Notes from yesterday's visit. The customer is a brand that sells parts for model aircraft and small robots online. They want a micro servo with metal gears: one output, 180 degrees of travel, position set by a pulse. Expect 200,000 a year.

**What it must do**
- Run from 4.8 to 6.0 V.
- At 6 V, give 0.196 N m at stall and 600 degrees/s unloaded.
- Carry 0.06 N m for long spells. The typical job is 0.3 kg on a 15 mm horn.
- Have no more than 1.5 degrees of free play at the output.
- Weigh no more than 12 g without its lead.

**What it must fit**
- A plate cut-out of 23.5 x 12 mm, with two 2 mm mounting holes 27.5 mm apart. The lead goes through first.
- No more than 17 mm below the plate's mounting face and 15 mm above it, and 35 mm long over everything.
- The horns they already sell: 15-tooth spline, 3.9 mm, 90 degree grooves, M2 screw.
- A three-way JR-pattern plug for 0.64 mm pins at 2.54 mm, supply in the middle. Pulses of 500 to 2,500 microseconds, every 20 ms.

**What comes back to them today**
- Buyers press horns on with a thumb, and parcels get squashed. The output must take 50 N pushed in or pulled out without upsetting its centring.
- Buyers command angles past the end of the travel. It must hold full stall torque there without breaking.
- Leads get torn off. A 15 N tug must not reach the solder joints.

It is used dry, but around dust and cut grass. No water rating is asked for.

Our own shop and regular suppliers cover presswork, plastics moulding, bar turning, milling, gear cutting, powder metals, die casting, heat treatment, plating, printed film, circuit assembly and the usual catalogue components.

The designer's answer:

**Four meshes in a 12 mm slot**

The cut-out settles most of this servo. I make the body 23.2 x 11.5 mm at the mounting face. Draft takes it to 23.34 x 11.64 mm at the lower seam, and a 0.1 mm label on one side brings the width to about 11.75 mm.

The motor comes next. A flat-sided brushed can of 10 x 8 x 12 mm gives 29,500 rpm at 6 V. With the bridge's resistance in series it draws 6 / 8.12 = 0.74 A at stall and gives 1.18 mN m. Speed allows a ratio of at most 29,500 x 6 / 600 = 295. If four meshes pass 63% of the torque, stall needs at least 0.196 / (0.00118 x 0.63) = 264. The ratio must lie between the two.

Inside its walls the case takes a wheel of about 9.7 mm. At module 0.2 that is 47 teeth against a 10-tooth pinion, or 4.7 to 1. Three such meshes reach only 104, so I need four: 45/10, 47/10, 46/11 and 29/9, which make 285.

With every gear on its own axis, motor and output would stand 5.5 + 3 x 5.7 = 22.6 mm apart, and the inside is 21.4 mm long. So the train folds back and forth between two axes 5.7 mm apart: the output's, and a fixed 1 mm pin.

The motor stands upright beside the potentiometer, under a deck that carries the gears. Lying down, its 12 mm and the potentiometer's 9 mm would leave 0.4 mm of length for partitions, and the first mesh would need a crown gear.

**Where the torque ends up**

The last mesh carries 0.2 N m / 4.35 mm = 46 N at stall. I give it module 0.3 and a width of 3 mm. At module 0.2 the same width would load the roots half as much again.

The three compound gears are metal-injection-moulded 42CrMo4, hardened, each in one piece. A hob cannot cut a pinion that stands directly on a larger wheel. Pressing a pinion into its wheel would close the bore: under the second pinion's teeth only 0.28 mm of wall is left. The motor's pinion is moulded in the same steel but stays soft, so that the shaft's knurl bites into it.

The output wheel, journal and spline are one brass piece, turned and hobbed, with spline and socket broached. Steel would last longer but is much harder to broach with a 1 mm socket. I estimate about 1,000 MPa on the brass flanks at stall. This brass starts to yield in line contact at about 500 MPa, so even a brief stall can dent them, and this is the wheel that will wear. Before release it must change to a harder metal.

The gear pin sees the 46 N as 49 N along the line of action. Taken as a point load on a 6.5 mm span, that gives 61 N mm, or about 630 MPa in a 1 mm pin. A hardened dowel takes it.

A 1.1 mm long bronze bush guides the output at the top, and the potentiometer's shaft guides it below. Tooth load and a 15 mm horn together put about 48 N on the bush, or 48 / (4.0 x 1.1) = 11 MPa. A common 4 x 7 x 2 ball bearing would run more freely, but it needs 0.9 mm more height and this load does not call for it.

**Keeping thumbs away from the sensor**

The potentiometer sits under the deck, and its 1.3 mm shaft is also the second gear's axle. A magnetic sensor would not wear, but the board lies about 15 mm below the output wheel, so it would need a second board or a long shaft of its own.

Two flats on the shaft are pressed 0.05 mm tight into the output gear, so there is no play between output and sensor. The danger is thrust. A push on the horn therefore goes from the output gear into the second gear's hub, and from there into a ring on the deck. A pull goes from a 4.5 mm collar into the bush, which seats against the turret's roof. The output stack floats 0.12 mm in all. The potentiometer's rotor floats 0.15 mm each way, so the wiper takes no thrust.

For commands past the travel, a 1.2 mm steel pin in the output gear meets two blocks moulded into the turret, 10 degrees beyond each end. At 2.9 mm radius, stall gives 69 N. The blocks cup the pin in round seats, which spreads this to about 80 MPa. A flat block would be touched along a line.

**Three shells and a grip on the lead**

The case is three mouldings in PA6-GF30, glass-filled because most walls are only 0.8 to 0.9 mm. Deck and middle walls are one piece. A loose deck plate in a two-part case would add another fit to the gear centres. 200,000 a year carries the moulds easily. In return the walls need draft, and the seats for pin, motor, potentiometer and bush need gauging. I hold their positions in zones of 0.09 and 0.095 mm, which is close for moulding. At nominal centres, I estimate that the contact ratios stay above 1.15 with every bearing's play taken up. With zones and seat sizes at their limits too, any of the four meshes can fall below 1, so the seats must be held closer or finished after moulding.

Four 1 mm thread-forming screws run from the bottom cover into the top cover and clamp the middle. The two at the lead end are 15 mm long, because their heads sit above a chamfer. The other two are 18 mm.

The lead is three bonded 1.2 mm wires. A tongue on the middle case and a ramp on the bottom cover close to 0.9 mm on it, so the screws squeeze it by a quarter. A slack arch lies between this grip and the solder. The lead leaves downward at 45 degrees into the chamfer, where it can fold under the body as the servo enters the cut-out.

The board lies flat under motor and potentiometer, and both are soldered straight into it, with no loose wires. Its bridge is good for 2.9 A, and a reversal from full speed draws 1.4 A. A foam pad supports the board. Four ledges stand 0.2 mm clear, so the screws cannot clamp it.

**Building and opening it**

1. Press the pinion on the motor, the bush into the top cover, and bond the stop pin into the output gear.
2. Glue motor and potentiometer into the middle case from below.
3. From above, fit the gear pin and the three compound gears.
4. With the potentiometer at neutral and an anvil under its spindle, press on the output gear to a depth stop. Grease the train.
5. Solder the board, with its lead, from the open side.
6. Fit both covers and drive the four screws. Test every servo for noise, then switch it off and rock a horn lightly both ways to measure the free play. Reject those that run rough or have more than 1.5 degrees, and stick the labels on the rest.

To open it, peel the side label, which crosses both seams, and take out the screws. The output gear comes off with a 1 mm pin under an M2 screw in the horn's thread, which jacks it off the shaft.

**Against the brief**

- Cut-out: met by the case, with 0.16 mm to spare in length and about 0.25 mm in width. Whether the folded lead clears the plate's edge is to be tested.
- Height and length: met. It is 14.8 mm below the mounting face including the screw heads (limit 17), 12.6 mm above it (15), and 31.5 mm over the tabs (35).
- Mounting holes, spline, horn screw and plug: met. The tabs have 2 mm holes 27.5 mm apart. The spline has 15 teeth on 3.9 mm, 90 degree grooves and an M2 thread. The plug has three sockets at 2.54 mm, supply in the middle.
- Supply and pulses: the board is meant for 4.8 to 6 V and 500 to 2,500 microseconds. To be tested.
- Mass: not shown. The model gives about 11 g without the lead, but its board is bare. Components, solder, glue and grease must stay within the last gram, which a finished servo has to prove on the scales.
- Travel: met. The stops stand at 100 degrees each side.
- Stall torque: 0.00118 x 285 x 0.63 = 0.21 N m. To be tested, since the 63% is assumed.
- Speed: 29,500 x 6 / 285 = 620 degrees/s. To be tested; the margin is only 3%, before the train's drag. If that takes more, the ratio must come down toward 264.
- Lasting 0.06 N m: to be tested for motor heat and brass wear. The 0.3 kg job asks 0.044 N m.
- Free play: tooth backlash alone gives about 0.5 degrees, but bearing play and the tolerance on moulded centres can take it past 1.5. To be tested. The test in step 6 measures it on every servo and rejects those above 1.5; a first batch has to show how many that costs. Closer seats and less play in the bush must bring that number down.
- 50 N in or out: the wiper is out of the path. The 0.9 mm deck under the push and the bush's narrow shoulder under the pull are to be tested.
- Stall on the stops: missed. Full torque lasts only 2 s there, then the cut-back below leaves 0.08 N m. Whether the stops bear full torque is to be tested.
- 15 N tug: to be tested.
- Dust: lips at the seams keep out coarse dirt. Nothing seals the shaft, so fine dust is to be tested.

Three weak spots come from my own choices and stay open. The brass wheel wears first and needs its harder metal. Moulded gear centres will leave servos tight or rough until the seats are closer, and the noise test in step 6 must catch these. And a blocked servo soon loses its full torque. It turns 6 V x 0.74 A = 4.4 W into heat, and in 2 s that would warm 0.5 g of copper, my guess at the winding, by about 46 K. So when more than 40% drive has not moved the output for 2 s, the board's controller must hold the drive to 40% until the output moves toward its target. This cut-back isn't in the model yet. That leaves 0.7 W and 0.08 N m at 6 V, or 0.07 N m at 4.8 V, still more than the lasting 0.06 N m. The test for motor heat has to confirm both settings. Before release the customer must agree that a blocked servo then holds less than stall torque, on the stops too. Otherwise it needs a motor that can shed 4.4 W, which the model does not have.

design.py (build123d, millimetres) builds the pieces and their assembly, and ends with product, the parts list, where each made piece names the folder of its shop programs. Its other words: bodies: what moves as one, the first standing still; joins: how the copies of a body hold; joints: a tree, each at 0 in the pose drawn; couples: gears, screws, belts and cables; cables: drawn only; order: each copy with the way it comes from, and how far; show: about six seconds of the product at work; stands: false if it is held, hung or bolted down; mounted: what a wall, door or bench holds; yearly: how many are made in a year; spec: the ratings, loads, sizes and flows of such a product; drives: what moves each axis; tools: tool points with their payload; tolerances: datums, sizes and fits that matter, by piece. Part 1 of 2:

FILE: design.py
"""12 g digital micro servo with metal gears: 180 degrees, 4.8 to 6 V."""

import functools
import math

from build123d import *


# The three shells share one origin, the middle of the base. x runs from the lead to the motor.
LENGTH, WIDTH, CORNER_R = 23.2, 11.5, 0.9  # at the upper seam
LOW_SEAM, DECK, TOP, TURRET_TOP = 6.6, 14.6, 20.0, 23.4
WALL = 0.9
DRAFT, TURRET_DRAFT, TOP_DRAFT = 0.5, 1.0, 1.5
EDGE_R = 0.3
INNER_R = 0.25
SPREAD = (DECK - LOW_SEAM) * math.tan(math.radians(DRAFT))  # what the draft adds to each side at the lower seam

# Axes
OUTPUT_X, CENTRES = -5.9, 5.7
MOTOR_CENTRES = 5.5
PIN_X = OUTPUT_X + CENTRES
MOTOR_X = PIN_X + MOTOR_CENTRES
TRAVEL, STOP_TRAVEL = 90, 100  # degrees to each side of neutral

# Top cover
TAB_SPAN, TAB_T, TAB_R, TAB_EDGE_R = 31.5, 1.5, 1.5, 0.15
TAB_HOLE_D, TAB_PITCH = 2.0, 27.5  # micro servo mounting: two 2 mm screws, 27.5 apart
TURRET_R, LOBE_R = 5.5, 3.2
CONE_D, CONE_TOP_D, CONE_H, SHAFT_HOLE_D = 5.8, 4.5, 0.6, 4.15
BOSS_D, BOSS_H = 2.0, 1.1
RECESS_X, RECESS_L, RECESS_W, RECESS_DEPTH, RECESS_R = 7.3, 5.8, 9.6, 0.35, 0.8
CEILING, TURRET_CEILING = 18.75, 22.2
WHEEL_ROOM_R, TURRET_WALL = 4.94, 0.82
SLEEVE_D = 3.0
# Each stop cups the output's pin in a round seat, 1.05 wide and 0.85 high: 69 N at stall press with 80 MPa
STOP_FROM, STOP_TO, STOP_W, STOP_SEAT_DEPTH, STOP_CLEAR = 2.4, 4.8, 1.6, 0.4, 0.12

# Middle case
DECK_UNDER = DECK - WALL
LIP_W, LIP_H, LIP_PLAY = 0.8, 0.6, 0.05
LIP_END_X, LIP_END_Y, LIP_GAP = 8.9, 3.0, 2.9  # where the lips stop short of screw bosses, first wheel and motor
REBATE = 0.45
PIN_BOSS_D, THRUST_H = 2.8, 0.1
THRUST_RING_D, THRUST_RING_BORE = 4.8, 3.1  # takes a push on the horn, through the second gear
RIB_W, MOTOR_RIB_H, MOTOR_RIB_Y, POT_RIB_H = 0.9, 4.0, 1.6, 2.5
POCKET_PLAY, SEAT_PLAY = 0.03, 0.01  # a side: at the ribs, and in the deck's holes that set the gears' centres
# The seats that set the gears' centres are gauged from the gear pin's. A zone is the diameter that an axis stays in; a band is plus or minus on the size
PIN_SEAT_ZONE, SEAT_ZONE, DECK_SEAT_BAND, COVER_SEAT_BAND = 0.09, 0.095, 0.035, 0.04

# Bottom cover
CHAMFER_L, CHAMFER_H = 4.5, 2.2
SLOT_W, TONGUE_END = 4.0, 2.7
# Strain relief: the screws draw a ramp on the sill against a bevel on the tongue, and these squeeze the lead by a quarter
NIP_X, NIP_Z, NIP_ANGLE, NIP_GAP, NIP_L = -10.55, 2.8, 45, 0.9, 1.1
SILL_X, SILL_W = -9.3, 6.4
NOTCH_R, MOTOR_END_SEAT, LEAD_END_SEAT = 1.15, 0.6, 3.0
DIMPLE_D, DIMPLE_DEPTH, PIP_D, PIP_H = 1.5, 0.2, 0.7, 0.15
LEDGE_XS, LEDGE_LAP, LEDGE_PLAY = (OUTPUT_X, 1.0), 0.45, 0.2  # the ledges stand clear, so only the pad presses on the board

# Case screws: thread-forming, 1 mm, with cross-recessed pan heads
SCREW_X, SCREW_Y = 10.4, 4.55
SCREW_D, HEAD_D, HEAD_H, HEAD_RIM, HEAD_TOP_D = 1.0, 1.9, 0.83, 0.42, 1.2
CROSS_L, CROSS_W, CROSS_DEPTH = 1.2, 0.28, 0.5
LONG_SCREW, SHORT_SCREW, SCREW_POINT = 18, 15, 0.6
CLEARANCE_D, PILOT_D, PILOT_DEPTH, SCREW_BOSS_R = 1.15, 0.8, 4.55, 1.35
SCREWS = [(sx * SCREW_X, sy * SCREW_Y) for sx in (-1, 1) for sy in (-1, 1)]
LIFT = HEAD_H - MOTOR_END_SEAT  # the heads at the motor end stand proud of the base

# Labels
LABEL_T = 0.1
SIDE_LABEL_L, SIDE_LABEL_H, SIDE_LABEL_R, SIDE_LABEL_Z = 19.6, 10.0, 0.5, 9.9
TOP_LABEL_MARGIN = 0.15

# Gear train: 45/10 x 47/10 x 46/11 x 29/9 = 285 to 1, with 20 degree involute teeth.
# Contact ratios: 1.38, 1.46, 1.44 and 1.28; each stays over 1.15 with every bearing's play taken up
PRESSURE_ANGLE = 20
FINE = dict(module=0.2, dedendum=1.35, backlash=0.02)  # backlash is each gear's share
COARSE = dict(module=0.3, dedendum=1.25, backlash=0.012)
MOTOR_PINION = dict(FINE, teeth=10, shift=0.6, tip=2.58, width=1.3)
FIRST_WHEEL = dict(FINE, teeth=45, shift=-0.6, tip=9.2, width=0.6)
FIRST_PINION = dict(FINE, teeth=10, shift=0.6, tip=2.58, dedendum=1.45)
SECOND_WHEEL = dict(FINE, teeth=47, shift=-0.6, tip=9.64, width=0.6)
SECOND_PINION = dict(FINE, teeth=11, shift=0.55, tip=2.78)
THIRD_WHEEL = dict(FINE, teeth=46, shift=-0.55, tip=9.42, width=1.0)
THIRD_PINION = dict(COARSE, teeth=9, shift=0.35, tip=3.5)
OUTPUT_WHEEL = dict(COARSE, teeth=29, shift=-0.35, tip=9.0, width=3.0)
# Each stack of two gears floats by three times END_PLAY; GAP keeps the wheels 0.15 apart at any float and tilt
END_PLAY, GAP, HUB_H = 0.04, 0.35, 0.1
RUNNING_PLAY, PRESS, BREAK = 0.02, 0.05, 0.1
PIN_D, PIN_L, PIN_PLAY, PIN_END_PLAY = 1.0, 12, 0.01, 0.2  # shut in between two blind holes
FIRST_Z = DECK + THRUST_H + END_PLAY
SECOND_Z = FIRST_Z + FIRST_WHEEL["width"] + GAP
THIRD_Z = SECOND_Z + SECOND_WHEEL["width"] + GAP
OUTPUT_Z = THIRD_Z + THIRD_WHEEL["width"] + GAP
WHEEL_TOP = OUTPUT_Z + OUTPUT_WHEEL["width"]
MOTOR_PINION_Z = FIRST_Z + (FIRST_WHEEL["width"] - MOTOR_PINION["width"]) / 2
SLEEVE_Z = WHEEL_TOP + 2 * HUB_H
PIN_Z = TURRET_TOP - PIN_END_PLAY - PIN_L

# Output bush, knurled outside; its whole length lies in the turret's roof
BUSH_BORE, BUSH_SEAT_D, BUSH_L, BUSH_CHAMFER = 4.0, 4.8, 1.1, 0.12
BUSH_PLAY = 0.04  # on the journal, before pressing closes the bore a little
BUSH_Z = TURRET_CEILING

# Output gear. Horn spline: micro servo 15 T, 3.9 mm, 90 degree serration, with an M2 horn screw
SPLINE_TEETH, SPLINE_D, SPLINE_L, SPLINE_TOP, SPLINE_CHAMFER = 15, 3.9, 2.0, 27.2, 0.3
SPLINE_ROOT_D, SPLINE_ROOT_W, SPLINE_ANGLE = 3.4, 0.2, 90
NECK_D, NECK_L, JOURNAL_D = SPLINE_ROOT_D, 1.1, BUSH_BORE - BUSH_PLAY
HORN_SCREW_D, HORN_PITCH, HORN_MOUTH_D = 2.0, 0.4, 2.2
HORN_THREAD_L, HORN_DRILL_L = 4.0, 5.0
COLLAR_D, COLLAR_H = 4.5, BUSH_Z - END_PLAY - WHEEL_TOP  # takes a pull on the horn, against the bush
STOP_PIN_D, STOP_PIN_L, STOP_PIN_R = 1.2, 3, 2.9
STOP_PIN_Z = TURRET_CEILING - END_PLAY - BREAK - STOP_PIN_L
STOP_HOLE_D = 1.25  # room for retaining compound; the turret keeps the pin in as well
OUTPUT_H = SPLINE_TOP - OUTPUT_Z
DRILL_ANGLE = 118

# Motor: flat-sided brushed can, 12 long over its bosses; its origin is the middle of its front face
MOTOR_D, MOTOR_FLATS, MOTOR_L = 10.0, 8.0, 10.6
MOTOR_BOSS_D, MOTOR_BOSS_H, MOTOR_REAR_D, MOTOR_REAR_H = 4.0, 0.6, 3.0, 0.8
MOTOR_SHAFT_D, MOTOR_SHAFT_L, MOTOR_PINION_BORE = 0.8, 2.1, 0.75  # the shaft's knurl is drawn plain
MOTOR_TAB_Y, MOTOR_TAB_W, MOTOR_TAB_T, MOTOR_TAB_L = 3.2, 0.9, 0.2, 1.0

# Potentiometer; its origin is the middle of the face that lies against the deck
POT_D, POT_H, POT_BUSH_D, POT_BUSH_H = 9.0, 3.6, 3.0, 0.85
POT_PEG_D, POT_PEG_X = 1.0, -3.0
POT_SPINDLE_D, POT_SHAFT_D, POT_FLATS, POT_FLATS_L, POT_WIPER_D, POT_WIPER_H = 1.6, 1.3, 1.05, 2.8, 4.0, 0.5
POT_FLOAT = 0.15  # the rotor's end play to each side: more than the output's, so no thrust reaches the wiper
POT_LEG_Y, POT_LEG_L, POT_LEG_T = 3.45, 3.8, 1.2  # two legs stand on the board; one carries the three pins
POT_PIN_D, POT_PIN_L, POT_PIN_PITCH = 0.4, 1.3, 1.27
# The output gear's socket is pressed on the flats, so the sensor has no play. Its pilot hole leaves four narrow lands, which grip the flats' edges
SOCKET_L, SOCKET_W, SOCKET_PILOT_D = POT_SHAFT_D, POT_FLATS - PRESS, 1.15  # the width is held to +-0.02

# Control board, on the motor's tabs and the potentiometer's pins
BOARD_FROM, BOARD_TO, BOARD_W, BOARD_T, BOARD_CLIP = -8.2, 9.3, 9.2, 0.8, 1.2
BOARD_Z = DECK_UNDER - MOTOR_L - BOARD_T
BOARD_HOLE_D, TAB_DRILL, LEAD_DRILL, POT_DRILL = 3.2, 1.15, 0.7, 0.65
LEAD_PAD_X, LEAD_PAD_PITCH = -6.05, 1.45
LEAD_PADS = [(LEAD_PAD_X, k * LEAD_PAD_PITCH) for k in (-1, 0, 1)]  # signal, supply, ground
POT_PADS = [(OUTPUT_X + k * POT_PIN_PITCH, POT_LEG_Y) for k in (-1, 0, 1)]  # reference, wiper, ground
MOTOR_PADS = [(MOTOR_X, k * MOTOR_TAB_Y) for k in (-1, 1)]
PAD_L, PAD_W, PAD_T, PAD_R = 4.0, 7.0, 2.0, 0.8  # drawn at its free thickness; the board squeezes it by 30%

# Plug: JR pattern, three sockets for 0.64 mm square pins; x runs from the wires to the mouth
PLUG_L, PLUG_W, PLUG_H, PLUG_CHAMFER, PLUG_PITCH = 14.5, 7.7, 2.6, 0.5, 2.54
PLUG_COLLAR_L, PLUG_COLLAR_W, PLUG_COLLAR_H, PLUG_COLLAR_CHAMFER = 5.0, 8.2, 2.85, 0.3
PLUG_CAVITY, PLUG_FRONT_T, PLUG_MOUTH, PLUG_LEAD_IN = 1.7, 0.8, 1.0, 0.35
WINDOW_X, WINDOW_L, LANCE_L, LANCE_SLIT = 10.0, 2.0, 3.5, 0.25
GATE_MARK_AT, GATE_MARK_D, GATE_MARK_DEPTH = (2.2, -1.2), 0.9, 0.15
CONTACT_W, CONTACT_L, CONTACT_BORE, CRIMP_L, CRIMP_D = 1.6, 4.6, 0.7, 6.5, 1.5
PLUG_AT, PLUG_YAW, PLUG_DIP, PLUG_ROLL = (-69.2, -47.7, 6.5), -101, 22, 6.5

WIRE_D, PARTED = 1.2, 2  # the wires part over the last two stations
SOLDER_H = 0.1
LEAD_ARCH = (-8.2, 0, 4.0, 0)  # between the board and the nip
LEAD = [
    (-13.2, 0.0, 1.4, 0), (-17.3, -0.9, 1.5, 12), (-22.8, -2.4, 2.8, 20), (-28.7, -2.9, 3.0, 22), (-34.6, -2.7, 2.1, 21),
    (-40.5, -3.0, 2.3, 32), (-46.3, -4.0, 2.9, 41), (-52.0, -5.6, 3.7, 46), (-57.5, -7.8, 4.6, 49), (-62.7, -10.4, 5.5, 53),
    (-67.1, -14.0, 6.7, 61), (-69.5, -18.5, 9.5, 77), (-69.4, -23.4, 12.7, 98), (-66.8, -28.0, 14.9, 108), (-62.0, -31.1, 15.3, 103),
    (-56.2, -32.0, 14.6, 88), (-50.3, -31.4, 13.8, 69), (-44.7, -29.6, 13.5, 49), (-39.0, -27.7, 13.2, 20), (-33.4, -26.0, 12.4, -9),
    (-28.1, -24.0, 10.8, -34), (-23.4, -21.2, 8.3, -58), (-19.9, -17.7, 5.1, -86), (-18.4, -13.0, 2.1, -125), (-21.0, -7.9, 1.0, -154),
    (-25.1, -3.6, 1.0, -150), (-29.5, 0.4, 1.4, -130), (-34.9, 1.8, 2.6, -94), (-40.2, -0.8, 3.6, -75), (-45.5, -3.5, 3.9, -45),
    (-51.0, -5.7, 3.3, 0), (-56.7, -7.3, 2.8, 22), (-62.4, -8.5, 3.6, 39), (-66.2, -9.9, 7.7, 95), (-67.4, -14.5, 11.1, 139),
    (-66.7, -20.3, 12.2, 152), (-66.0, -26.2, 12.5, 158), (-65.9, -31.9, 12.3, 170), (-66.6, -37.5, 11.4, 180), (-68.0, -43.0, 9.8, 178),
]

UP = (Align.CENTER, Align.CENTER, Align.MIN)
DOWN = (Align.CENTER, Align.CENTER, Align.MAX)


def slope(degrees):
    return math.tan(math.radians(degrees))


def drafted_block(length, width, radius, z, to, angle=DRAFT, at=(0, 0)):
    """A block that has these sizes at z and narrows toward the height 'to'."""
    foot = Plane((*at, z), x_dir=(1, 0, 0), z_dir=(0, 0, to - z))
    with BuildPart(mode=Mode.PRIVATE) as block:
        with BuildSketch(foot):
            if radius:
                RectangleRounded(length, width, radius)
            else:
                Rectangle(length, width)
        extrude(amount=abs(to - z))
        draft(block.faces().sort_by(Axis.Z)[1:-1], foot, angle)
    return block.part


def drafted_round(at, radius, z, to, angle=DRAFT):
    """A round that has this radius at z and narrows toward the height 'to'."""
    with BuildPart(mode=Mode.PRIVATE) as cone:
        with Locations(Plane((*at, z), x_dir=(1, 0, 0), z_dir=(0, 0, to - z))):
            Cone(radius, radius - abs(to - z) * slope(angle), abs(to - z), align=UP)
    return cone.part


def crowned(solid, radius=EDGE_R, top=True):
    """The solid with the edges of its top or its bottom face rounded."""
    with BuildPart(mode=Mode.PRIVATE) as part:
        add(solid)
        fillet(part.faces().sort_by(Axis.Z)[-1 if top else 0].edges(), radius)
    return part.part


def turned(*points):
    """A solid of revolution about z through (diameter, z) points."""
    with BuildPart(mode=Mode.PRIVATE) as solid:
        with BuildSketch(Plane.XZ):
            with BuildLine():
                Polyline([(d / 2, z) for d, z in points], close=True)
            make_face()
        revolve(axis=Axis.Z)
    return solid.part


def root_diameter(gear):
    return gear["module"] * (gear["teeth"] + 2 * (gear["shift"] - gear["dedendum"]))


def hub_diameter(pinion):
    return root_diameter(pinion) - 2 * RUNNING_PLAY


def tooth_gaps(gear):
    """All the gaps of an involute gear, one of them on -x. Their bottoms are rounded."""
    teeth, module, angle = gear["teeth"], gear["module"], math.radians(PRESSURE_ANGLE)
    root, base, outer = root_diameter(gear) / 2, module * teeth / 2 * math.cos(angle), gear["tip"] / 2 + 0.01
    half_tooth = (math.pi / 2 + 2 * gear["shift"] * math.tan(angle) - gear["backlash"] / module) / teeth

    def flank(radius, side):
        roll = math.acos(min(base / radius, 1))
        turn = math.pi / teeth - half_tooth - (math.tan(angle) - angle) + (math.tan(roll) - roll)
        return radius * math.cos(turn), side * radius * math.sin(turn)

    foot = root + 0.15 * module
    start = max(foot, base)
    with BuildSketch(mode=Mode.PRIVATE) as gap:
        with BuildLine():
            for side in (-1, 1):
                Spline([flank(start + (outer - start) * (k / 4) ** 1.5, side) for k in range(5)])
                if foot < base:
                    Line(flank(foot, side), flank(base, side))
            ThreePointArc(flank(foot, -1), (root, 0), flank(foot, 1))
            ThreePointArc(flank(outer, -1), (outer, 0), flank(outer, 1))
        make_face()
    with BuildSketch(mode=Mode.PRIVATE) as gaps:
        with PolarLocations(0, teeth, start_angle=180):
            add(gap.sketch)
    return gaps.sketch


def gear_outline(gear):
    with BuildSketch(mode=Mode.PRIVATE) as outline:
        Circle(gear["tip"] / 2)
        add(tooth_gaps(gear), mode=Mode.SUBTRACT)
    return outline.sketch


def in_nip(along, across):
    """(x, z) of a place in the lead's nip: from its middle inward along the lead, and across it toward the tongue."""
    angle = math.radians(NIP_ANGLE)
    return NIP_X + along * math.cos(angle) - across * math.sin(angle), NIP_Z + along * math.sin(angle) + across * math.cos(angle)


def prism(*points):
    """A solid across the whole case through (x, z) points."""
    with BuildPart(mode=Mode.PRIVATE) as solid:
        with BuildSketch(Plane.XZ):
            Polygon(*points, align=None)
        extrude(amount=WIDTH, both=True)
    return solid.part


def rim_lips(play, width, stop_x, gap_x=None):
    """Strips along the four walls, as (x, y, length, width); they stand 'play' inside the walls' inner faces."""
    x, y = LENGTH / 2 - WALL - play - width / 2, WIDTH / 2 - WALL - play - width / 2
    runs = [(-LIP_END_X, gap_x[0]), (gap_x[1], stop_x)] if gap_x else [(-LIP_END_X, stop_x)]
    return [((a + b) / 2, side * y, b - a, width) for a, b in runs for side in (-1, 1)] + [(side * x, 0, width, 2 * LIP_END_Y) for side in (-1, 1)]


@functools.cache
def top_cover_skin():
    """The top cover's outside: tabs, gear housing, turret with its lobe, pin boss and label recess."""
    with BuildPart(mode=Mode.PRIVATE) as skin:
        add(crowned(drafted_block(LENGTH, WIDTH, CORNER_R, DECK, TOP, TOP_DRAFT)))
        add(crowned(drafted_block(TAB_SPAN, WIDTH, TAB_R, DECK, DECK + TAB_T, TOP_DRAFT), TAB_EDGE_R))
        for x, radius, top in ((OUTPUT_X, TURRET_R, TURRET_TOP), (PIN_X, LOBE_R, TURRET_TOP), (PIN_X, BOSS_D / 2, TURRET_TOP + BOSS_H)):
            foot = TOP - 2 * EDGE_R if top == TURRET_TOP else TURRET_TOP
            add(crowned(drafted_round((x, 0), radius, foot, top, TURRET_DRAFT)))
        with Locations((OUTPUT_X, 0, TURRET_TOP)):
            Cone(CONE_D / 2, CONE_TOP_D / 2, CONE_H, align=UP)
        add(drafted_block(RECESS_L, RECESS_W, RECESS_R, TOP, TOP - RECESS_DEPTH, 5, (RECESS_X, 0)), mode=Mode.SUBTRACT)
    return skin.part


def case_room(seam, to, spread, rounds):
    """The hollow of a shell from its seam: the walls' inner faces, less four screw bosses, plus scallops (solids) for what is wider."""
    with BuildPart(mode=Mode.PRIVATE) as room:
        add(crowned(drafted_block(LENGTH - 2 * (WALL - spread), WIDTH - 2 * (WALL - spread), 0, seam, to), INNER_R, to > seam))
        for screw in SCREWS:
            add(drafted_round(screw, SCREW_BOSS_R + abs(to - seam) * slope(DRAFT), to, seam), mode=Mode.SUBTRACT)
        for scallop in rounds:
            add(scallop)
    return room.part


def motor_scallop(seam, to):
    """Room in the side walls for the motor's round sides."""
    with BuildPart(mode=Mode.PRIVATE) as scallop:
        add(crowned(drafted_round((MOTOR_X, 0), MOTOR_D / 2 + POCKET_PLAY + SPREAD, seam, to), INNER_R, to > seam))
        with Locations((MOTOR_X, 0, seam)):
            Box(MOTOR_FLATS, 2 * WIDTH, 2 * TOP, mode=Mode.INTERSECT)
    return scallop.part


def make_top_cover():
    stop_z, seat_r = WHEEL_TOP + STOP_CLEAR, (STOP_PIN_D + RUNNING_PLAY) / 2
    with BuildPart() as cover:
        add(top_cover_skin())
        add(case_room(DECK, CEILING, 0, [crowned(drafted_round((x, 0), WHEEL_ROOM_R, DECK, CEILING), INNER_R) for x in (OUTPUT_X, PIN_X)]), mode=Mode.SUBTRACT)
        for x, radius in ((OUTPUT_X, TURRET_R), (PIN_X, LOBE_R)):
            add(crowned(drafted_round((x, 0), radius - TURRET_WALL, CEILING - INNER_R, TURRET_CEILING), INNER_R), mode=Mode.SUBTRACT)
        # Upper seat of the gear pin
        add(drafted_round((PIN_X, 0), SLEEVE_D / 2, TURRET_CEILING, SLEEVE_Z, 2))
        with Locations((PIN_X, 0, SLEEVE_Z)):
            Cylinder((PIN_D + PIN_PLAY) / 2, PIN_Z + PIN_L + PIN_END_PLAY - SLEEVE_Z, align=UP, mode=Mode.SUBTRACT)
            Cone(PIN_D / 2 + 2 * BREAK, (PIN_D + PIN_PLAY) / 2, 2 * BREAK, align=UP, mode=Mode.SUBTRACT)
        # Two blocks, tied to roof and wall, stop the output's pin ten degrees beyond each end of the travel
        for side in (-1, 1):
            middle = (-(STOP_FROM + STOP_TO) / 2, side * (STOP_SEAT_DEPTH - seat_r - STOP_W / 2))
            with BuildPart(mode=Mode.PRIVATE) as stop:
                add(drafted_block(STOP_TO - STOP_FROM, STOP_W, 0, TURRET_CEILING, stop_z, at=middle))
                add(drafted_round((-STOP_PIN_R, 0), seat_r, stop_z, TURRET_CEILING), mode=Mode.SUBTRACT)
            with Locations(Location((OUTPUT_X, 0, 0), (0, 0, side * STOP_TRAVEL))):
                add(stop.part)
        # Seat of the bush, with a lead-in, and the output's way out
        with Locations((OUTPUT_X, 0, BUSH_Z)):
            add(turned(
                (0, 0), (BUSH_SEAT_D + BREAK, 0), (BUSH_SEAT_D, BREAK), (BUSH_SEAT_D, BUSH_L - BREAK), (BUSH_SEAT_D - 2 * BREAK, BUSH_L), (0, BUSH_L),
            ), mode=Mode.SUBTRACT)
            Cylinder(SHAFT_HOLE_D / 2, TURRET_TOP, align=UP, mode=Mode.SUBTRACT)
        with Locations([(x, y, DECK) for x, y in SCREWS]):
            Cylinder(PILOT_D / 2, PILOT_DEPTH, align=UP, mode=Mode.SUBTRACT)
            Cone(CLEARANCE_D / 2, PILOT_D / 2, EDGE_R, align=UP, mode=Mode.SUBTRACT)
        with Locations([(side * TAB_PITCH / 2, 0, DECK) for side in (-1, 1)]):
            Cylinder(TAB_HOLE_D / 2, TAB_T, align=UP, mode=Mode.SUBTRACT)
    return cover.part


def lower_shell(to):
    """The case's outline, from the lower seam up or down."""
    return drafted_block(LENGTH + 2 * SPREAD, WIDTH + 2 * SPREAD, CORNER_R + SPREAD, LOW_SEAM, to)


def lower_lips(play):
    """The inner half of the wall at the lower seam, away from screws, motor and lead."""
    strips = rim_lips(-SPREAD - REBATE - play, REBATE + play, MOTOR_X - LIP_GAP)
    return [strip for strip in strips if strip[0] > -LIP_END_X]


@functools.cache
def middle_case_skin():
    """The middle case's outside: walls, deck, the lips that centre the top cover, the output's thrust ring and the gear pin's lower seat."""
    ring_top = SECOND_Z - END_PLAY
    with BuildPart(mode=Mode.PRIVATE) as ring:
        add(drafted_round((OUTPUT_X, 0), THRUST_RING_D / 2, DECK, ring_top, 2))
        add(drafted_round((OUTPUT_X, 0), THRUST_RING_BORE / 2 + BREAK / 2, ring_top, DECK, 2), mode=Mode.SUBTRACT)
        # It is open toward the first wheel
        add(drafted_round((PIN_X, 0), FIRST_WHEEL["tip"] / 2 + GAP, ring_top, DECK, 2), mode=Mode.SUBTRACT)
    with BuildPart(mode=Mode.PRIVATE) as skin:
        add(lower_shell(DECK))
        add(ring.part)
        for x, y, length, width in rim_lips(LIP_PLAY, LIP_W, LIP_END_X, (PIN_X - LIP_GAP, PIN_X + LIP_GAP)):
            add(drafted_block(length, width, 0, DECK, DECK + LIP_H, 5, (x, y)))
        add(drafted_round((PIN_X, 0), PIN_BOSS_D / 2, DECK, DECK + THRUST_H, 10))
        with Locations((PIN_X, 0, PIN_Z)):
            Cylinder(PIN_D / 2, PIN_L, align=UP, mode=Mode.SUBTRACT)
        with Locations((PIN_X, 0, DECK + THRUST_H)):
            Cone(PIN_D / 2, PIN_D / 2 + BREAK, EDGE_R, align=DOWN, mode=Mode.SUBTRACT)
    return skin.part


def make_middle_case():
    near_flat, far_flat = (MOTOR_X + side * (MOTOR_FLATS / 2 + POCKET_PLAY) for side in (-1, 1))
    end_wall, side_wall = LENGTH / 2 - WALL / 2, WIDTH / 2 - WALL / 2
    pot_side = POT_D / 2 + POCKET_PLAY
    with BuildPart() as case:
        add(middle_case_skin())
        add(case_room(LOW_SEAM, DECK_UNDER, SPREAD, [motor_scallop(LOW_SEAM, DECK_UNDER)]), mode=Mode.SUBTRACT)
        # Motor pocket: a partition at one flat, two ribs at the other
        add(drafted_block(RIB_W, 2 * side_wall, 0, DECK_UNDER, DECK_UNDER - MOTOR_RIB_H, at=(near_flat - RIB_W / 2, 0)))
        for side in (-1, 1):
            add(drafted_block(end_wall - far_flat, RIB_W, 0, DECK_UNDER, DECK_UNDER - MOTOR_RIB_H, at=((end_wall + far_flat) / 2, side * MOTOR_RIB_Y)))
            add(drafted_block(RIB_W, side_wall - pot_side, 0, DECK_UNDER, DECK_UNDER - POT_RIB_H, at=(OUTPUT_X, side * (side_wall + pot_side) / 2)))
        # Boss under the gear pin
        add(drafted_round((PIN_X, 0), CENTRES - pot_side, DECK_UNDER, PIN_Z - WALL))
        with Locations((PIN_X, 0, PIN_Z)):
            Cylinder(PIN_D / 2, PIN_L, align=UP, mode=Mode.SUBTRACT)
        # The motor's boss, and the potentiometer's bush and peg, pass through the deck
        for x, diameter, play in ((MOTOR_X, MOTOR_BOSS_D, SEAT_PLAY), (OUTPUT_X, POT_BUSH_D, SEAT_PLAY), (OUTPUT_X + POT_PEG_X, POT_PEG_D, POCKET_PLAY)):
            with Locations((x, 0, DECK_UNDER)):
                Cylinder(diameter / 2 + play, WALL, align=UP, mode=Mode.SUBTRACT)
                Cone(diameter / 2 + play + 2 * BREAK, diameter / 2 + play, EDGE_R, align=UP, mode=Mode.SUBTRACT)
        # Rebates for the bottom cover's lips
        for x, y, length, width in lower_lips(LIP_PLAY):
            grow = (4 * LIP_PLAY, WALL) if length > width else (WALL, 4 * LIP_PLAY)
            inward = (0, -math.copysign(WALL / 2, y)) if length > width else (-WALL / 2, 0)
            add(drafted_block(length + grow[0], width + grow[1], 0, LOW_SEAM, LOW_SEAM + LIP_H + BREAK, 2, (x + inward[0], y + inward[1])), mode=Mode.SUBTRACT)
        # The tongue closes the bottom cover's slot; a rib from the deck backs it, and its bevel bears on the lead
        add(drafted_block(WALL, SLOT_W - 2 * LIP_PLAY, 0, LOW_SEAM, TONGUE_END, at=(-LENGTH / 2 - SPREAD + WALL / 2, 0)))
        add(drafted_block(RIB_W, SLOT_W - 2 * LIP_PLAY, 0, DECK_UNDER, TONGUE_END, at=(OUTPUT_X - pot_side - RIB_W / 2, 0)))
        add(prism(in_nip(-NIP_L, NIP_GAP / 2), in_nip(0, -NIP_GAP), in_nip(NIP_L, NIP_GAP / 2)), mode=Mode.SUBTRACT)
        with Locations([(x, y, LOW_SEAM) for x, y in SCREWS]):
            Cylinder(CLEARANCE_D / 2, DECK - LOW_SEAM, align=UP, mode=Mode.SUBTRACT)
    return case.part


def bottom_wedge(offset):
    """What the chamfer takes off the bottom cover; with an offset, off its hollow."""
    rise = offset * math.hypot(1, CHAMFER_H / CHAMFER_L)
    foot = -LENGTH / 2 + CHAMFER_L
    return prism((foot + CHAMFER_L, rise - CHAMFER_H), (foot - 2 * CHAMFER_L, rise + 2 * CHAMFER_H), (foot - 2 * CHAMFER_L, rise - CHAMFER_H))


def screw_seat(x):
    return MOTOR_END_SEAT if x > 0 else LEAD_END_SEAT


@functools.cache
def bottom_cover_skin():
    """The bottom cover's outside: chamfer, four open notches for the screw heads, and the dimple with its pip."""
    with BuildPart(mode=Mode.PRIVATE) as skin:
        add(lower_shell(0))
        add(bottom_wedge(0), mode=Mode.SUBTRACT)
        underside = skin.faces().filter_by(lambda face: face.normal_at().Z < -0.5)
        fillet([edge for edge in underside.edges() if sum(edge in face.edges() for face in underside) == 1], EDGE_R)
        for x, y in SCREWS:
            outward = (x + math.copysign(NOTCH_R, x), y + math.copysign(NOTCH_R, y))
            add(drafted_block(4 * NOTCH_R, 4 * NOTCH_R, NOTCH_R, 0, screw_seat(x), at=outward), mode=Mode.SUBTRACT)
        add(drafted_round((0, 0), DIMPLE_D / 2, 0, DIMPLE_DEPTH, 45), mode=Mode.SUBTRACT)
        add(drafted_round((0, 0), PIP_D / 2, DIMPLE_DEPTH, DIMPLE_DEPTH - PIP_H, 30))
    return skin.part


def make_bottom_cover():
    side_wall, board_edge = WIDTH / 2 - WALL / 2, BOARD_W / 2 - LEDGE_LAP
    (lip_x, lip_z), (crest_x, crest_z) = (in_nip(end * NIP_L / 2, -NIP_GAP / 2) for end in (-1, 1))
    with BuildPart(mode=Mode.PRIVATE) as room:
        add(case_room(LOW_SEAM, WALL, SPREAD, [motor_scallop(LOW_SEAM, WALL)]))
        add(bottom_wedge(WALL), mode=Mode.SUBTRACT)
        # The bosses thicken round the notches
        for x, y in SCREWS:
            add(drafted_round((x, y), NOTCH_R + WALL, 0, screw_seat(x) + WALL), mode=Mode.SUBTRACT)
        # The sill under the lead runs from boss to boss
        add(drafted_block(CHAMFER_L, SILL_W, 0, 0, crest_z, at=(SILL_X - CHAMFER_L / 2, 0)), mode=Mode.SUBTRACT)
    with BuildPart(mode=Mode.PRIVATE) as slot:
        add(drafted_block(2 * CHAMFER_L, SLOT_W, 0, LOW_SEAM, 0, at=(SILL_X - CHAMFER_L, 0)))
        add(prism((lip_x, 0), (0, 0), (0, crest_z), (crest_x, crest_z), (lip_x, lip_z)), mode=Mode.SUBTRACT)
    with BuildPart() as cover:
        add(bottom_cover_skin())
        add(room.part, mode=Mode.SUBTRACT)
        # Ledges under the board's edges
        for x in LEDGE_XS:
            for side in (-1, 1):
                add(drafted_block(RIB_W, side_wall - board_edge, 0, WALL, BOARD_Z - LEDGE_PLAY, at=(x, side * (side_wall + board_edge) / 2)))
        for x, y, length, width in lower_lips(0):
            add(drafted_block(length, width, 0, LOW_SEAM, LOW_SEAM + LIP_H, 2, (x, y)))
        # Slot for the lead: open through the end wall, with a ramp up the sill
        add(slot.part, mode=Mode.SUBTRACT)
        with Locations(SCREWS):
            Cylinder(CLEARANCE_D / 2, LOW_SEAM, align=UP, mode=Mode.SUBTRACT)
    return cover.part


def bore_lead_in(shaft):
    return drafted_round((0, 0), (shaft + RUNNING_PLAY) / 2 + BREAK, 0, BREAK, 45)


def compound_gear(wheel, pinion, shaft, height):
    """A wheel and its pinion in one piece. A plain hub on top is its thrust face, and the bore has a lead-in from below."""
    with BuildPart() as gear:
        extrude(gear_outline(wheel), amount=wheel["width"])
        extrude(gear_outline(pinion), amount=height - HUB_H)
        Cylinder(hub_diameter(pinion) / 2, height, align=UP)
        Hole((shaft + RUNNING_PLAY) / 2)
        add(bore_lead_in(shaft), mode=Mode.SUBTRACT)
    return gear.part


def make_first_gear():
    return compound_gear(FIRST_WHEEL, FIRST_PINION, PIN_D, THIRD_Z - END_PLAY - FIRST_Z)


def make_second_gear():
    return compound_gear(SECOND_WHEEL, SECOND_PINION, POT_SHAFT_D, OUTPUT_Z - END_PLAY - SECOND_Z)


def make_third_gear():
    return compound_gear(THIRD_WHEEL, THIRD_PINION, PIN_D, SLEEVE_Z - END_PLAY - THIRD_Z)


def make_motor_pinion():
    with BuildPart() as pinion:
        extrude(gear_outline(MOTOR_PINION), amount=MOTOR_PINION["width"])
        Hole(MOTOR_PINION_BORE / 2)
    return pinion.part


def spline_groove():
    """The corners of the spline's groove on +x; it runs out just beyond the crests."""
    root, depth = SPLINE_ROOT_D / 2, (SPLINE_D - SPLINE_ROOT_D) / 2
    mouth = SPLINE_ROOT_W / 2 + depth * slope(SPLINE_ANGLE / 2)
    return [(root + depth, mouth), (root, SPLINE_ROOT_W / 2), (root, -SPLINE_ROOT_W / 2), (root + depth, -mouth)]


def make_output_gear():
    tip, width = OUTPUT_WHEEL["tip"], OUTPUT_WHEEL["width"]
    spline_z = OUTPUT_H - SPLINE_L
    neck_z = spline_z - NECK_L
    tap_drill = HORN_SCREW_D - HORN_PITCH
    with BuildPart() as gear:
        add(turned(
            (0, 0), (tip, 0), (tip, width), (COLLAR_D, width), (COLLAR_D, width + COLLAR_H), (JOURNAL_D, width + COLLAR_H),
            (JOURNAL_D, neck_z), (NECK_D, neck_z), (NECK_D, spline_z), (SPLINE_D, spline_z),
            (SPLINE_D, OUTPUT_H - SPLINE_CHAMFER), (SPLINE_D - 2 * SPLINE_CHAMFER, OUTPUT_H), (0, OUTPUT_H),
        ))
        extrude(tooth_gaps(OUTPUT_WHEEL), amount=width, mode=Mode.SUBTRACT)
        with BuildSketch(Plane.XY.offset(spline_z)):
            with PolarLocations(0, SPLINE_TEETH):
                Polygon(*spline_groove(), align=None)
        extrude(amount=SPLINE_L, mode=Mode.SUBTRACT)
        # Thread for the horn screw
        thread_z, drill_z = OUTPUT_H - HORN_THREAD_L, OUTPUT_H - HORN_DRILL_L
        add(turned(
            (0, OUTPUT_H), (HORN_MOUTH_D, OUTPUT_H), (HORN_SCREW_D, OUTPUT_H - (HORN_MOUTH_D - HORN_SCREW_D) / 2), (HORN_SCREW_D, thread_z),
            (tap_drill, thread_z), (tap_drill, drill_z), (0, drill_z - tap_drill / 2 / slope(DRILL_ANGLE / 2)),
        ), mode=Mode.SUBTRACT)
        Cylinder(SOCKET_PILOT_D / 2, OUTPUT_H, align=UP, mode=Mode.SUBTRACT)
        Box(SOCKET_L, SOCKET_W, OUTPUT_H, align=UP, mode=Mode.SUBTRACT)
        with Locations((-STOP_PIN_R, 0, STOP_PIN_Z - OUTPUT_Z)):
            Cylinder(STOP_HOLE_D / 2, STOP_PIN_L, align=UP, mode=Mode.SUBTRACT)
            Cone(0, STOP_HOLE_D / 2, STOP_HOLE_D / 2 / slope(DRILL_ANGLE / 2), align=DOWN, mode=Mode.SUBTRACT)
    return gear.part


def make_output_bush():
    outer = BUSH_SEAT_D + PRESS
    with BuildPart() as bush:
        add(turned((BUSH_BORE, 0), (outer, 0), (outer, BUSH_L - BUSH_CHAMFER), (outer - 2 * BUSH_CHAMFER, BUSH_L), (BUSH_BORE, BUSH_L)))
    return bush.part


def dowel(diameter, length):
    with BuildPart() as pin:
        Cylinder(diameter / 2, length, align=UP)
        chamfer(pin.edges().filter_by(GeomType.CIRCLE), diameter / 10)
    return pin.part


def make_gear_pin():
    return dowel(PIN_D, PIN_L)


def make_stop_pin():
    return dowel(STOP_PIN_D, STOP_PIN_L)


def case_screw(length):
    with BuildPart() as screw:
        with BuildSketch(Plane.XZ):
            with BuildLine():
                Polyline((HEAD_TOP_D / 2, HEAD_H), (0, HEAD_H), (0, -length), (SCREW_D / 10, -length), (SCREW_D / 2, SCREW_POINT - length), (SCREW_D / 2, 0), (HEAD_D / 2, 0), (HEAD_D / 2, HEAD_RIM))
                TangentArc((HEAD_D / 2, HEAD_RIM), (HEAD_TOP_D / 2, HEAD_H), tangent=(0, 1))
            make_face()
        revolve(axis=Axis.Z)
        for plane in (Plane.XZ, Plane.YZ):
            with BuildSketch(plane):
                Polygon((-CROSS_L / 2, HEAD_H), (-CROSS_W, HEAD_H - CROSS_DEPTH), (CROSS_W, HEAD_H - CROSS_DEPTH), (CROSS_L / 2, HEAD_H), align=None)
            extrude(amount=CROSS_W / 2, both=True, mode=Mode.SUBTRACT)
    return screw.part


def make_long_screw():
    return case_screw(LONG_SCREW)


def make_short_screw():
    return case_screw(SHORT_SCREW)


def make_motor():
    with BuildPart() as motor:
        Cylinder(MOTOR_D / 2, MOTOR_L, align=DOWN)
        Box(MOTOR_FLATS, MOTOR_D, MOTOR_L, align=DOWN, mode=Mode.INTERSECT)
        chamfer(motor.faces().sort_by(Axis.Z)[-1].edges(), EDGE_R)
        Cylinder(MOTOR_BOSS_D / 2, MOTOR_BOSS_H, align=UP)
        with Locations((0, 0, -MOTOR_L)):
            Cylinder(MOTOR_REAR_D / 2, MOTOR_REAR_H, align=DOWN)
            with Locations((0, -MOTOR_TAB_Y), (0, MOTOR_TAB_Y)):
                Box(MOTOR_TAB_W, MOTOR_TAB_T, MOTOR_TAB_L, align=DOWN)
        with Locations((0, 0, -MOTOR_L)):
            Cylinder((MOTOR_SHAFT_D + RUNNING_PLAY) / 2, MOTOR_L + MOTOR_BOSS_H, align=UP, mode=Mode.SUBTRACT)
    return motor.part


def make_motor_rotor():
    with BuildPart() as rotor:
        with Locations((0, 0, END_PLAY - MOTOR_L)):
            Cylinder(MOTOR_SHAFT_D / 2, MOTOR_L - END_PLAY + MOTOR_SHAFT_L, align=UP)
        chamfer(rotor.faces().sort_by(Axis.Z)[-1].edges(), BREAK)
    return rotor.part


def make_potentiometer():
    foot = BOARD_Z + BOARD_T - DECK_UNDER
    with BuildPart() as pot:
        Cylinder(POT_D / 2, POT_H, align=DOWN)
        chamfer(pot.faces().sort_by(Axis.Z)[-1].edges(), EDGE_R)
        Cylinder(POT_BUSH_D / 2, POT_BUSH_H, align=UP)
        with Locations((POT_PEG_X, 0, 0)):
            Cylinder(POT_PEG_D / 2, POT_BUSH_H, align=UP)
        with Locations([(0, side * POT_LEG_Y, foot) for side in (-1, 1)]):
            Box(POT_LEG_L, POT_LEG_T, -foot - POT_H, align=UP)
        with Locations([(x - OUTPUT_X, y, foot) for x, y in POT_PADS]):
            add(turned((0, 0), (POT_PIN_D, 0), (POT_PIN_D, EDGE_R - POT_PIN_L), (POT_PIN_D / 2, -POT_PIN_L), (0, -POT_PIN_L)))
        with Locations((0, 0, -POT_H / 2)):
            Cylinder(POT_WIPER_D / 2 + BREAK, POT_WIPER_H + 2 * POT_FLOAT, mode=Mode.SUBTRACT)
        with Locations((0, 0, -POT_H)):
            Cylinder((POT_SPINDLE_D + RUNNING_PLAY) / 2, POT_H + POT_BUSH_H, align=UP, mode=Mode.SUBTRACT)
    return pot.part


def make_potentiometer_shaft():
    """The second gear spins on its round part, and the output gear is pressed on its flats. Neither rests on a shoulder."""
    shoulder, flats = SECOND_Z - GAP - DECK_UNDER, OUTPUT_Z - POT_FLOAT - DECK_UNDER
    with BuildPart() as shaft:
        add(turned(
            (0, -POT_H), (POT_SPINDLE_D, -POT_H), (POT_SPINDLE_D, shoulder), (POT_SHAFT_D, shoulder),
            (POT_SHAFT_D, flats + POT_FLATS_L - BREAK), (POT_SHAFT_D - 2 * BREAK, flats + POT_FLATS_L), (0, flats + POT_FLATS_L),
        ))
        with Locations((0, 0, -POT_H / 2)):
            Cylinder(POT_WIPER_D / 2, POT_WIPER_H)
        with Locations([(0, side * (POT_FLATS + POT_SHAFT_D) / 2, flats) for side in (-1, 1)]):
            Box(POT_SHAFT_D, POT_SHAFT_D, POT_FLATS_L, align=UP, mode=Mode.SUBTRACT)
    return shaft.part


def board_outline():
    """The board's corners; those at the motor are clipped to pass the screw bosses."""
    half = BOARD_W / 2
    return [(BOARD_FROM, -half), (BOARD_TO - BOARD_CLIP, -half), (BOARD_TO, BOARD_CLIP - half), (BOARD_TO, half - BOARD_CLIP), (BOARD_TO - BOARD_CLIP, half), (BOARD_FROM, half)]


def make_control_board():
    """A bare board, whose component side is +z; in the case it lies turned over, with that side toward the base."""
    with BuildPart() as board:
        with BuildSketch():
            Polygon(*board_outline(), align=None)
            for places, diameter in (([(MOTOR_X, 0)], BOARD_HOLE_D), (MOTOR_PADS, TAB_DRILL), (LEAD_PADS, LEAD_DRILL), (POT_PADS, POT_DRILL)):
                with Locations([(x, -y) for x, y in places]):
                    Circle(diameter / 2, mode=Mode.SUBTRACT)
        extrude(amount=BOARD_T)
    return board.part


# Die-cut pieces: length, width, corner radius, thickness
SIDE_LABEL = (SIDE_LABEL_L, SIDE_LABEL_H, SIDE_LABEL_R, LABEL_T)
TOP_LABEL = (RECESS_L - 2 * TOP_LABEL_MARGIN, RECESS_W - 2 * TOP_LABEL_MARGIN, RECESS_R - TOP_LABEL_MARGIN, LABEL_T)
INSULATING_PAD = (PAD_L, PAD_W, PAD_R, PAD_T)


def die_cut(length, width, radius, thickness):
    with BuildPart() as piece:
        with BuildSketch():
            RectangleRounded(length, width, radius)
        extrude(amount=thickness)
    return piece.part


def make_side_label():
    return die_cut(*SIDE_LABEL)


def make_top_label():
    return die_cut(*TOP_LABEL)


def make_insulating_pad():
    return die_cut(*INSULATING_PAD)

def make_plug():
    ways = [(k * PLUG_PITCH, PLUG_H / 2) for k in (-1, 0, 1)]
    floor = (PLUG_H - PLUG_CAVITY) / 2
    with BuildPart() as plug:
        Box(PLUG_L, PLUG_W, PLUG_H, align=(Align.MIN, Align.CENTER, Align.MIN))
        chamfer(plug.edges().filter_by(Axis.X).group_by(Axis.Z)[-1], PLUG_CHAMFER)
        fillet(plug.faces().sort_by(Axis.X)[-1].edges(), 1.5 * BREAK)
        with BuildSketch(Plane.YZ) as collar:
            Rectangle(PLUG_COLLAR_W, PLUG_COLLAR_H, align=(Align.CENTER, Align.MIN))
            chamfer(collar.vertices().group_by(Axis.Y)[-1], PLUG_COLLAR_CHAMFER)
        extrude(amount=PLUG_COLLAR_L)
        # Three ways, each with a funnel for the pin
        for x, size, depth, taper in ((0, PLUG_CAVITY, PLUG_L - PLUG_FRONT_T, 0), (0, PLUG_MOUTH, PLUG_L, 0), (PLUG_L, PLUG_MOUTH + 2 * PLUG_LEAD_IN, -PLUG_LEAD_IN, 45)):
            for way in ways:
                with BuildSketch(Plane.YZ.offset(x)):
                    with Locations(way):
                        Rectangle(size, size)
                extrude(amount=depth, taper=taper, mode=Mode.SUBTRACT)
        # Windows in the underside, and the slits that free the latch fingers behind them
        with Locations([(WINDOW_X, y, 0) for y, _ in ways]):
            Box(WINDOW_L, PLUG_CAVITY, floor, align=UP, mode=Mode.SUBTRACT)
            with Locations([(-(WINDOW_L + LANCE_L) / 2, side * (PLUG_CAVITY - LANCE_SLIT) / 2) for side in (-1, 1)]):
                Box(LANCE_L, LANCE_SLIT, floor, align=UP, mode=Mode.SUBTRACT)
        add(drafted_round(GATE_MARK_AT, GATE_MARK_D / 2, PLUG_COLLAR_H, PLUG_COLLAR_H - GATE_MARK_DEPTH, 45), mode=Mode.SUBTRACT)
    return plug.part


def make_socket():
    """A crimp contact; its origin is its mouth, and its barrel points to -x."""
    with BuildPart() as socket:
        Box(CONTACT_L, CONTACT_W, PLUG_CAVITY, align=(Align.MAX, Align.CENTER, Align.CENTER))
        Box(CONTACT_L, CONTACT_BORE, CONTACT_BORE, align=(Align.MAX, Align.CENTER, Align.CENTER), mode=Mode.SUBTRACT)
        with BuildSketch(Plane.YZ.offset(-CONTACT_L)):
            Circle(CRIMP_D / 2)
        extrude(amount=-CRIMP_L)
    return socket.part


def place(x, y, z, turn=(0, 0, 0)):
    """A place in the case, as it stands on the floor."""
    return Location((x, y, z + LIFT), turn)


def point(x, y, z):
    return [x, y, z + LIFT]


PLUG_PLACE = place(*PLUG_AT, (0, 0, PLUG_YAW)) * Rot(0, PLUG_DIP, 0) * Rot(PLUG_ROLL, 0, 0)


def lead_wire(k):
    """The way of one wire of the lead (-1 signal, 0 supply, 1 ground), from its pad to its socket."""
    nip = [in_nip(end * NIP_L / 2, 0) for end in (1, -1)]
    stations = [LEAD_ARCH, *((x, 0, z, 0) for x, z in nip), *LEAD]
    mouth = PLUG_PLACE * Pos(0, k * PLUG_PITCH, PLUG_H / 2)
    into_plug = Plane(PLUG_PLACE).x_dir
    middle = [Vector(point(LEAD_PAD_X, 0, BOARD_Z + BOARD_T + SOLDER_H + WIRE_D / 2)), *(Vector(point(*s[:3])) for s in stations), (PLUG_PLACE * Pos(0, 0, PLUG_H / 2)).position]
    points = [middle[0] + Vector(0, k * LEAD_PAD_PITCH, 0)]
    for i, station in enumerate(stations, 1):
        along = (middle[i + 1] - middle[i - 1]).normalized()
        level, twist = along.cross(Vector(0, 0, 1)).normalized(), math.radians(station[3])
        pitch = WIRE_D + (PLUG_PITCH - WIRE_D) * max(0, i - len(stations) + PARTED) / (PARTED + 1)
        points.append(middle[i] + (level * math.cos(twist) + level.cross(along) * math.sin(twist)) * k * pitch)
    points.append(mouth.position)
    ways = [Vector(-1, 0, 0.2), *((b - a).normalized() + (c - b).normalized() for a, b, c in zip(points, points[1:], points[2:])), into_plug]
    crimp = mouth.position + into_plug * (PLUG_L - PLUG_FRONT_T - CONTACT_L - CRIMP_L)
    return [["case", list(p), list(way.normalized())] for p, way in zip([*points, crimp], [*ways, into_plug])]


if __name__ == "__main__":
    long_screw, short_screw, socket = make_long_screw(), make_short_screw(), make_socket()
    label_y = -WIDTH / 2 - (DECK - SIDE_LABEL_Z) * slope(DRAFT)
    assembly = Compound(children=[
        place(0, 0, 0) * make_middle_case(),  # Middle case-1
        place(0, 0, 0) * make_top_cover(),  # Top cover-1
        place(0, 0, 0) * make_bottom_cover(),  # Bottom cover-1
        place(MOTOR_X, 0, DECK_UNDER) * make_motor(),  # Motor-1
        place(MOTOR_X, 0, DECK_UNDER) * make_motor_rotor(),  # Motor rotor-1
        place(MOTOR_X, 0, MOTOR_PINION_Z) * make_motor_pinion(),  # Motor pinion-1
        place(PIN_X, 0, PIN_Z) * make_gear_pin(),  # Gear pin-1
        place(PIN_X, 0, FIRST_Z) * make_first_gear(),  # First gear-1
        place(OUTPUT_X, 0, SECOND_Z) * make_second_gear(),  # Second gear-1
        place(PIN_X, 0, THIRD_Z) * make_third_gear(),  # Third gear-1
        place(OUTPUT_X, 0, OUTPUT_Z) * make_output_gear(),  # Output gear-1
        place(OUTPUT_X - STOP_PIN_R, 0, STOP_PIN_Z) * make_stop_pin(),  # Stop pin-1
        place(OUTPUT_X, 0, BUSH_Z) * make_output_bush(),  # Output bush-1
        place(OUTPUT_X, 0, DECK_UNDER) * make_potentiometer(),  # Potentiometer-1
        place(OUTPUT_X, 0, DECK_UNDER) * make_potentiometer_shaft(),  # Potentiometer shaft-1
        place(0, 0, BOARD_Z + BOARD_T, (180, 0, 0)) * make_control_board(),  # Control board-1
        place(MOTOR_X, 0, WALL) * make_insulating_pad(),  # Insulating pad-1
        *[place(x, y, LEAD_END_SEAT, (180, 0, 0)) * short_screw for x, y in SCREWS[:2]],  # Short screw
        *[place(x, y, MOTOR_END_SEAT, (180, 0, 0)) * long_screw for x, y in SCREWS[2:]],  # Long screw
        place(0, label_y, SIDE_LABEL_Z, (90 - DRAFT, 0, 0)) * make_side_label(),  # Side label-1
        place(RECESS_X, 0, TOP - RECESS_DEPTH) * make_top_label(),  # Top label-1
        PLUG_PLACE * make_plug(),  # Plug-1
        *[PLUG_PLACE * Pos(PLUG_L - PLUG_FRONT_T, k * PLUG_PITCH, PLUG_H / 2) * socket for k in (-1, 0, 1)],  # Socket
    ])

MOTOR_NAME = "brushed DC servo motor 8 x 10 x 12, 6 V, 29500 rpm, 0.75 A and 1.2 mN m at stall, knurled 0.8 mm shaft"
POT_NAME = "servo potentiometer 5k linear, 9 mm, 220 degrees, on legs with board pins, floating hardened 1.3 mm shaft with two flats"
PLUG_NAME = "JR servo plug, 3 crimp sockets at 2.54, 3 A"
UPPER_SEAM_FACE = [PIN_X, (WALL - WIDTH) / 2, DECK]
LOWER_PIN_SEAT, POT_SEAT, MOTOR_SEAT = [PIN_X, 0, PIN_Z + 1], [OUTPUT_X, 0, DECK - EDGE_R], [MOTOR_X, 0, DECK - EDGE_R]
UPPER_PIN_SEAT, BUSH_SEAT = [PIN_X, 0, SLEEVE_Z + 1], [OUTPUT_X, 0, BUSH_Z + BUSH_L / 2]
Z, FROM_ABOVE, FROM_BELOW = [0, 0, 1], {"from": [0, 0, 1], "travel": 20}, {"from": [0, 0, -1], "travel": 20}

product = {
    "name": "12 g digital micro servo with metal gears",
    "yearly": 200000,
    "pieces": {
        "Middle case": {"folder": "middle_case", "material": "PA6-GF30", "finish": "black plastic"},
        "Top cover": {"folder": "top_cover", "material": "PA6-GF30", "finish": "black plastic"},
        "Bottom cover": {"folder": "bottom_cover", "material": "PA6-GF30", "finish": "black plastic"},
        "Motor pinion": {"folder": "motor_pinion", "material": "alloy steel 42CrMo4", "finish": "steel"},
        "First gear": {"folder": "first_gear", "material": "alloy steel 42CrMo4", "finish": "steel"},
        "Second gear": {"folder": "second_gear", "material": "alloy steel 42CrMo4", "finish": "steel"},
        "Third gear": {"folder": "third_gear", "material": "alloy steel 42CrMo4", "finish": "steel"},
        "Output gear": {"folder": "output_gear", "material": "brass C360", "finish": "brass"},
        "Output bush": {"folder": "output_bush", "material": "phosphor bronze", "finish": "bronze"},
        "Control board": {"folder": "control_board", "material": "FR4", "finish": "green plastic"},
        "Insulating pad": {"folder": "insulating_pad", "material": "foam", "finish": "dark grey foam"},
        "Side label": {"folder": "side_label", "material": "PET", "finish": "#cfae34 plastic"},
        "Top label": {"folder": "top_label", "material": "PET", "finish": "#3a4294 plastic"},
        "Motor": {"bought": MOTOR_NAME, "material": "steel", "finish": "zinc steel", "grams": 3.4},
        "Motor rotor": {"bought": MOTOR_NAME, "material": "steel", "finish": "steel", "grams": 0.05},  # its shaft; the armature weighs with the can
        "Potentiometer": {"bought": POT_NAME, "material": "plastic", "finish": "black plastic", "grams": 0.6},
        "Potentiometer shaft": {"bought": POT_NAME, "material": "steel", "finish": "steel", "grams": 0.16},
        "Gear pin": {"bought": f"hardened and ground dowel pin {PIN_D:g} x {PIN_L}", "material": "bearing steel 100Cr6", "finish": "steel", "grams": 0.07},
        "Stop pin": {"bought": f"hardened and ground dowel pin {STOP_PIN_D:g} x {STOP_PIN_L}", "material": "bearing steel 100Cr6", "finish": "steel", "grams": 0.026},
        "Long screw": {"bought": f"TAPPING 1x{LONG_SCREW}", "finish": "nickel"},
        "Short screw": {"bought": f"TAPPING 1x{SHORT_SCREW}", "finish": "nickel"},
        "Plug": {"bought": PLUG_NAME, "material": "PA6", "finish": "black plastic", "grams": 0.2},
        "Socket": {"bought": PLUG_NAME, "material": "phosphor bronze", "finish": "nickel", "grams": 0.05},
    },
    "bodies": {
        "case": [],
        "output": ["Output gear-1", "Stop pin-1", "Potentiometer shaft-1"],
        "third gear": ["Third gear-1"],
        "second gear": ["Second gear-1"],
        "first gear": ["First gear-1"],
        "rotor": ["Motor rotor-1", "Motor pinion-1"],
    },
    "joins": [
        ["Motor pinion-1", "Motor rotor-1", "press"],
        ["Output gear-1", "Potentiometer shaft-1", "press"],
        ["Stop pin-1", "Output gear-1", "glue"],  # retaining compound
        ["Output bush-1", "Top cover-1", "press"],
        ["Motor-1", "Middle case-1", "glue"],
        ["Potentiometer-1", "Middle case-1", "glue"],
        ["Control board-1", "Motor-1", "solder"],
        ["Control board-1", "Potentiometer-1", "solder"],
        ["Insulating pad-1", "Bottom cover-1", "glue"],
        ["Side label-1", "Middle case-1", "glue"],
        ["Side label-1", "Bottom cover-1", "glue"],
        ["Top label-1", "Top cover-1", "glue"],
    ],
    "joints": [
        {"name": "output", "type": "hinge", "on": "case", "moves": "output", "at": point(OUTPUT_X, 0, BUSH_Z + BUSH_L / 2), "axis": Z, "range": [-TRAVEL, TRAVEL]},
        {"name": "third gear", "type": "hinge", "on": "case", "moves": "third gear", "at": point(PIN_X, 0, THIRD_Z + 1), "axis": Z},
        # The second gear runs on the potentiometer's shaft, which turns with the output; its angle counts from the case
        {"name": "second gear", "type": "hinge", "on": "case", "moves": "second gear", "at": point(OUTPUT_X, 0, SECOND_Z + 1), "axis": Z},
        {"name": "first gear", "type": "hinge", "on": "case", "moves": "first gear", "at": point(PIN_X, 0, FIRST_Z + 1), "axis": Z},
        {"name": "rotor", "type": "hinge", "on": "case", "moves": "rotor", "at": point(MOTOR_X, 0, DECK_UNDER), "axis": Z},
    ],
    "couples": [
        {"follows": "third gear", "drive": "output", "ratio": -OUTPUT_WHEEL["teeth"] / THIRD_PINION["teeth"], "between": ["Third gear-1", "Output gear-1"]},
        {"follows": "second gear", "drive": "third gear", "ratio": -THIRD_WHEEL["teeth"] / SECOND_PINION["teeth"], "between": ["Second gear-1", "Third gear-1"]},
        {"follows": "first gear", "drive": "second gear", "ratio": -SECOND_WHEEL["teeth"] / FIRST_PINION["teeth"], "between": ["First gear-1", "Second gear-1"]},
        {"follows": "rotor", "drive": "first gear", "ratio": -FIRST_WHEEL["teeth"] / MOTOR_PINION["teeth"], "between": ["Motor pinion-1", "First gear-1"]},
    ],
    # At 6 V, 8 ohm and the bridge's 0.12 pass 0.74 A: 1.18 mN m x 285 x 0.63 = 0.21 N m at stall, and 620 degrees a second unloaded. At 4.8 V: 0.17 N m and 500
    "drives": [{"joint": "output", "by": ["Motor-1", "Motor rotor-1"], "rated": 0.06, "peak": 0.2, "speed": 600, "brake": False}],
    # The payload hangs on the user's 15 mm horn and asks 0.044 N m; no horn is fitted, so it stands at the spline
    "tools": [{"on": "Output gear-1", "at": point(OUTPUT_X, 0, SPLINE_TOP), "payload_kg": 0.3}],
    # Rail V+: 4.8 to 6 V, 1.5 A peak, from the receiver through the plug's middle socket (3 A) and the red wire; the brown wire is its return.
    # Rail VCC: 3.3 V, 5 mA, from V+ through regulator U2 (24 V, 50 mA); it feeds controller U1 and the potentiometer.
    # Motor: 0.74 A at stall and 1.4 A in a reversal from full speed, from bridge Q1 to Q4 (2.9 A), whose high side is driven through
    #   level shifters Q5 and Q6; its two tabs are soldered straight into the board.
    # Potentiometer: its three pins are soldered straight into the board; its wiper goes to an analogue input of U1.
    # Command: a pulse of 500 to 2500 microseconds every 20 ms, 2 to 6 V high, on the orange wire, through R1 to the capture input of U1.
    # There is no brake, fan or stop button: cutting V+ removes the drive.
    # The lead's stripped ends go on through their holes in the board; they are drawn to the pads
    "cables": [
        {"d": WIRE_D, "finish": f"{colour} plastic", "through": lead_wire(k)} for k, colour in ((-1, "#e8923a"), (0, "#cc2a28"), (1, "#57322f"))
    ],
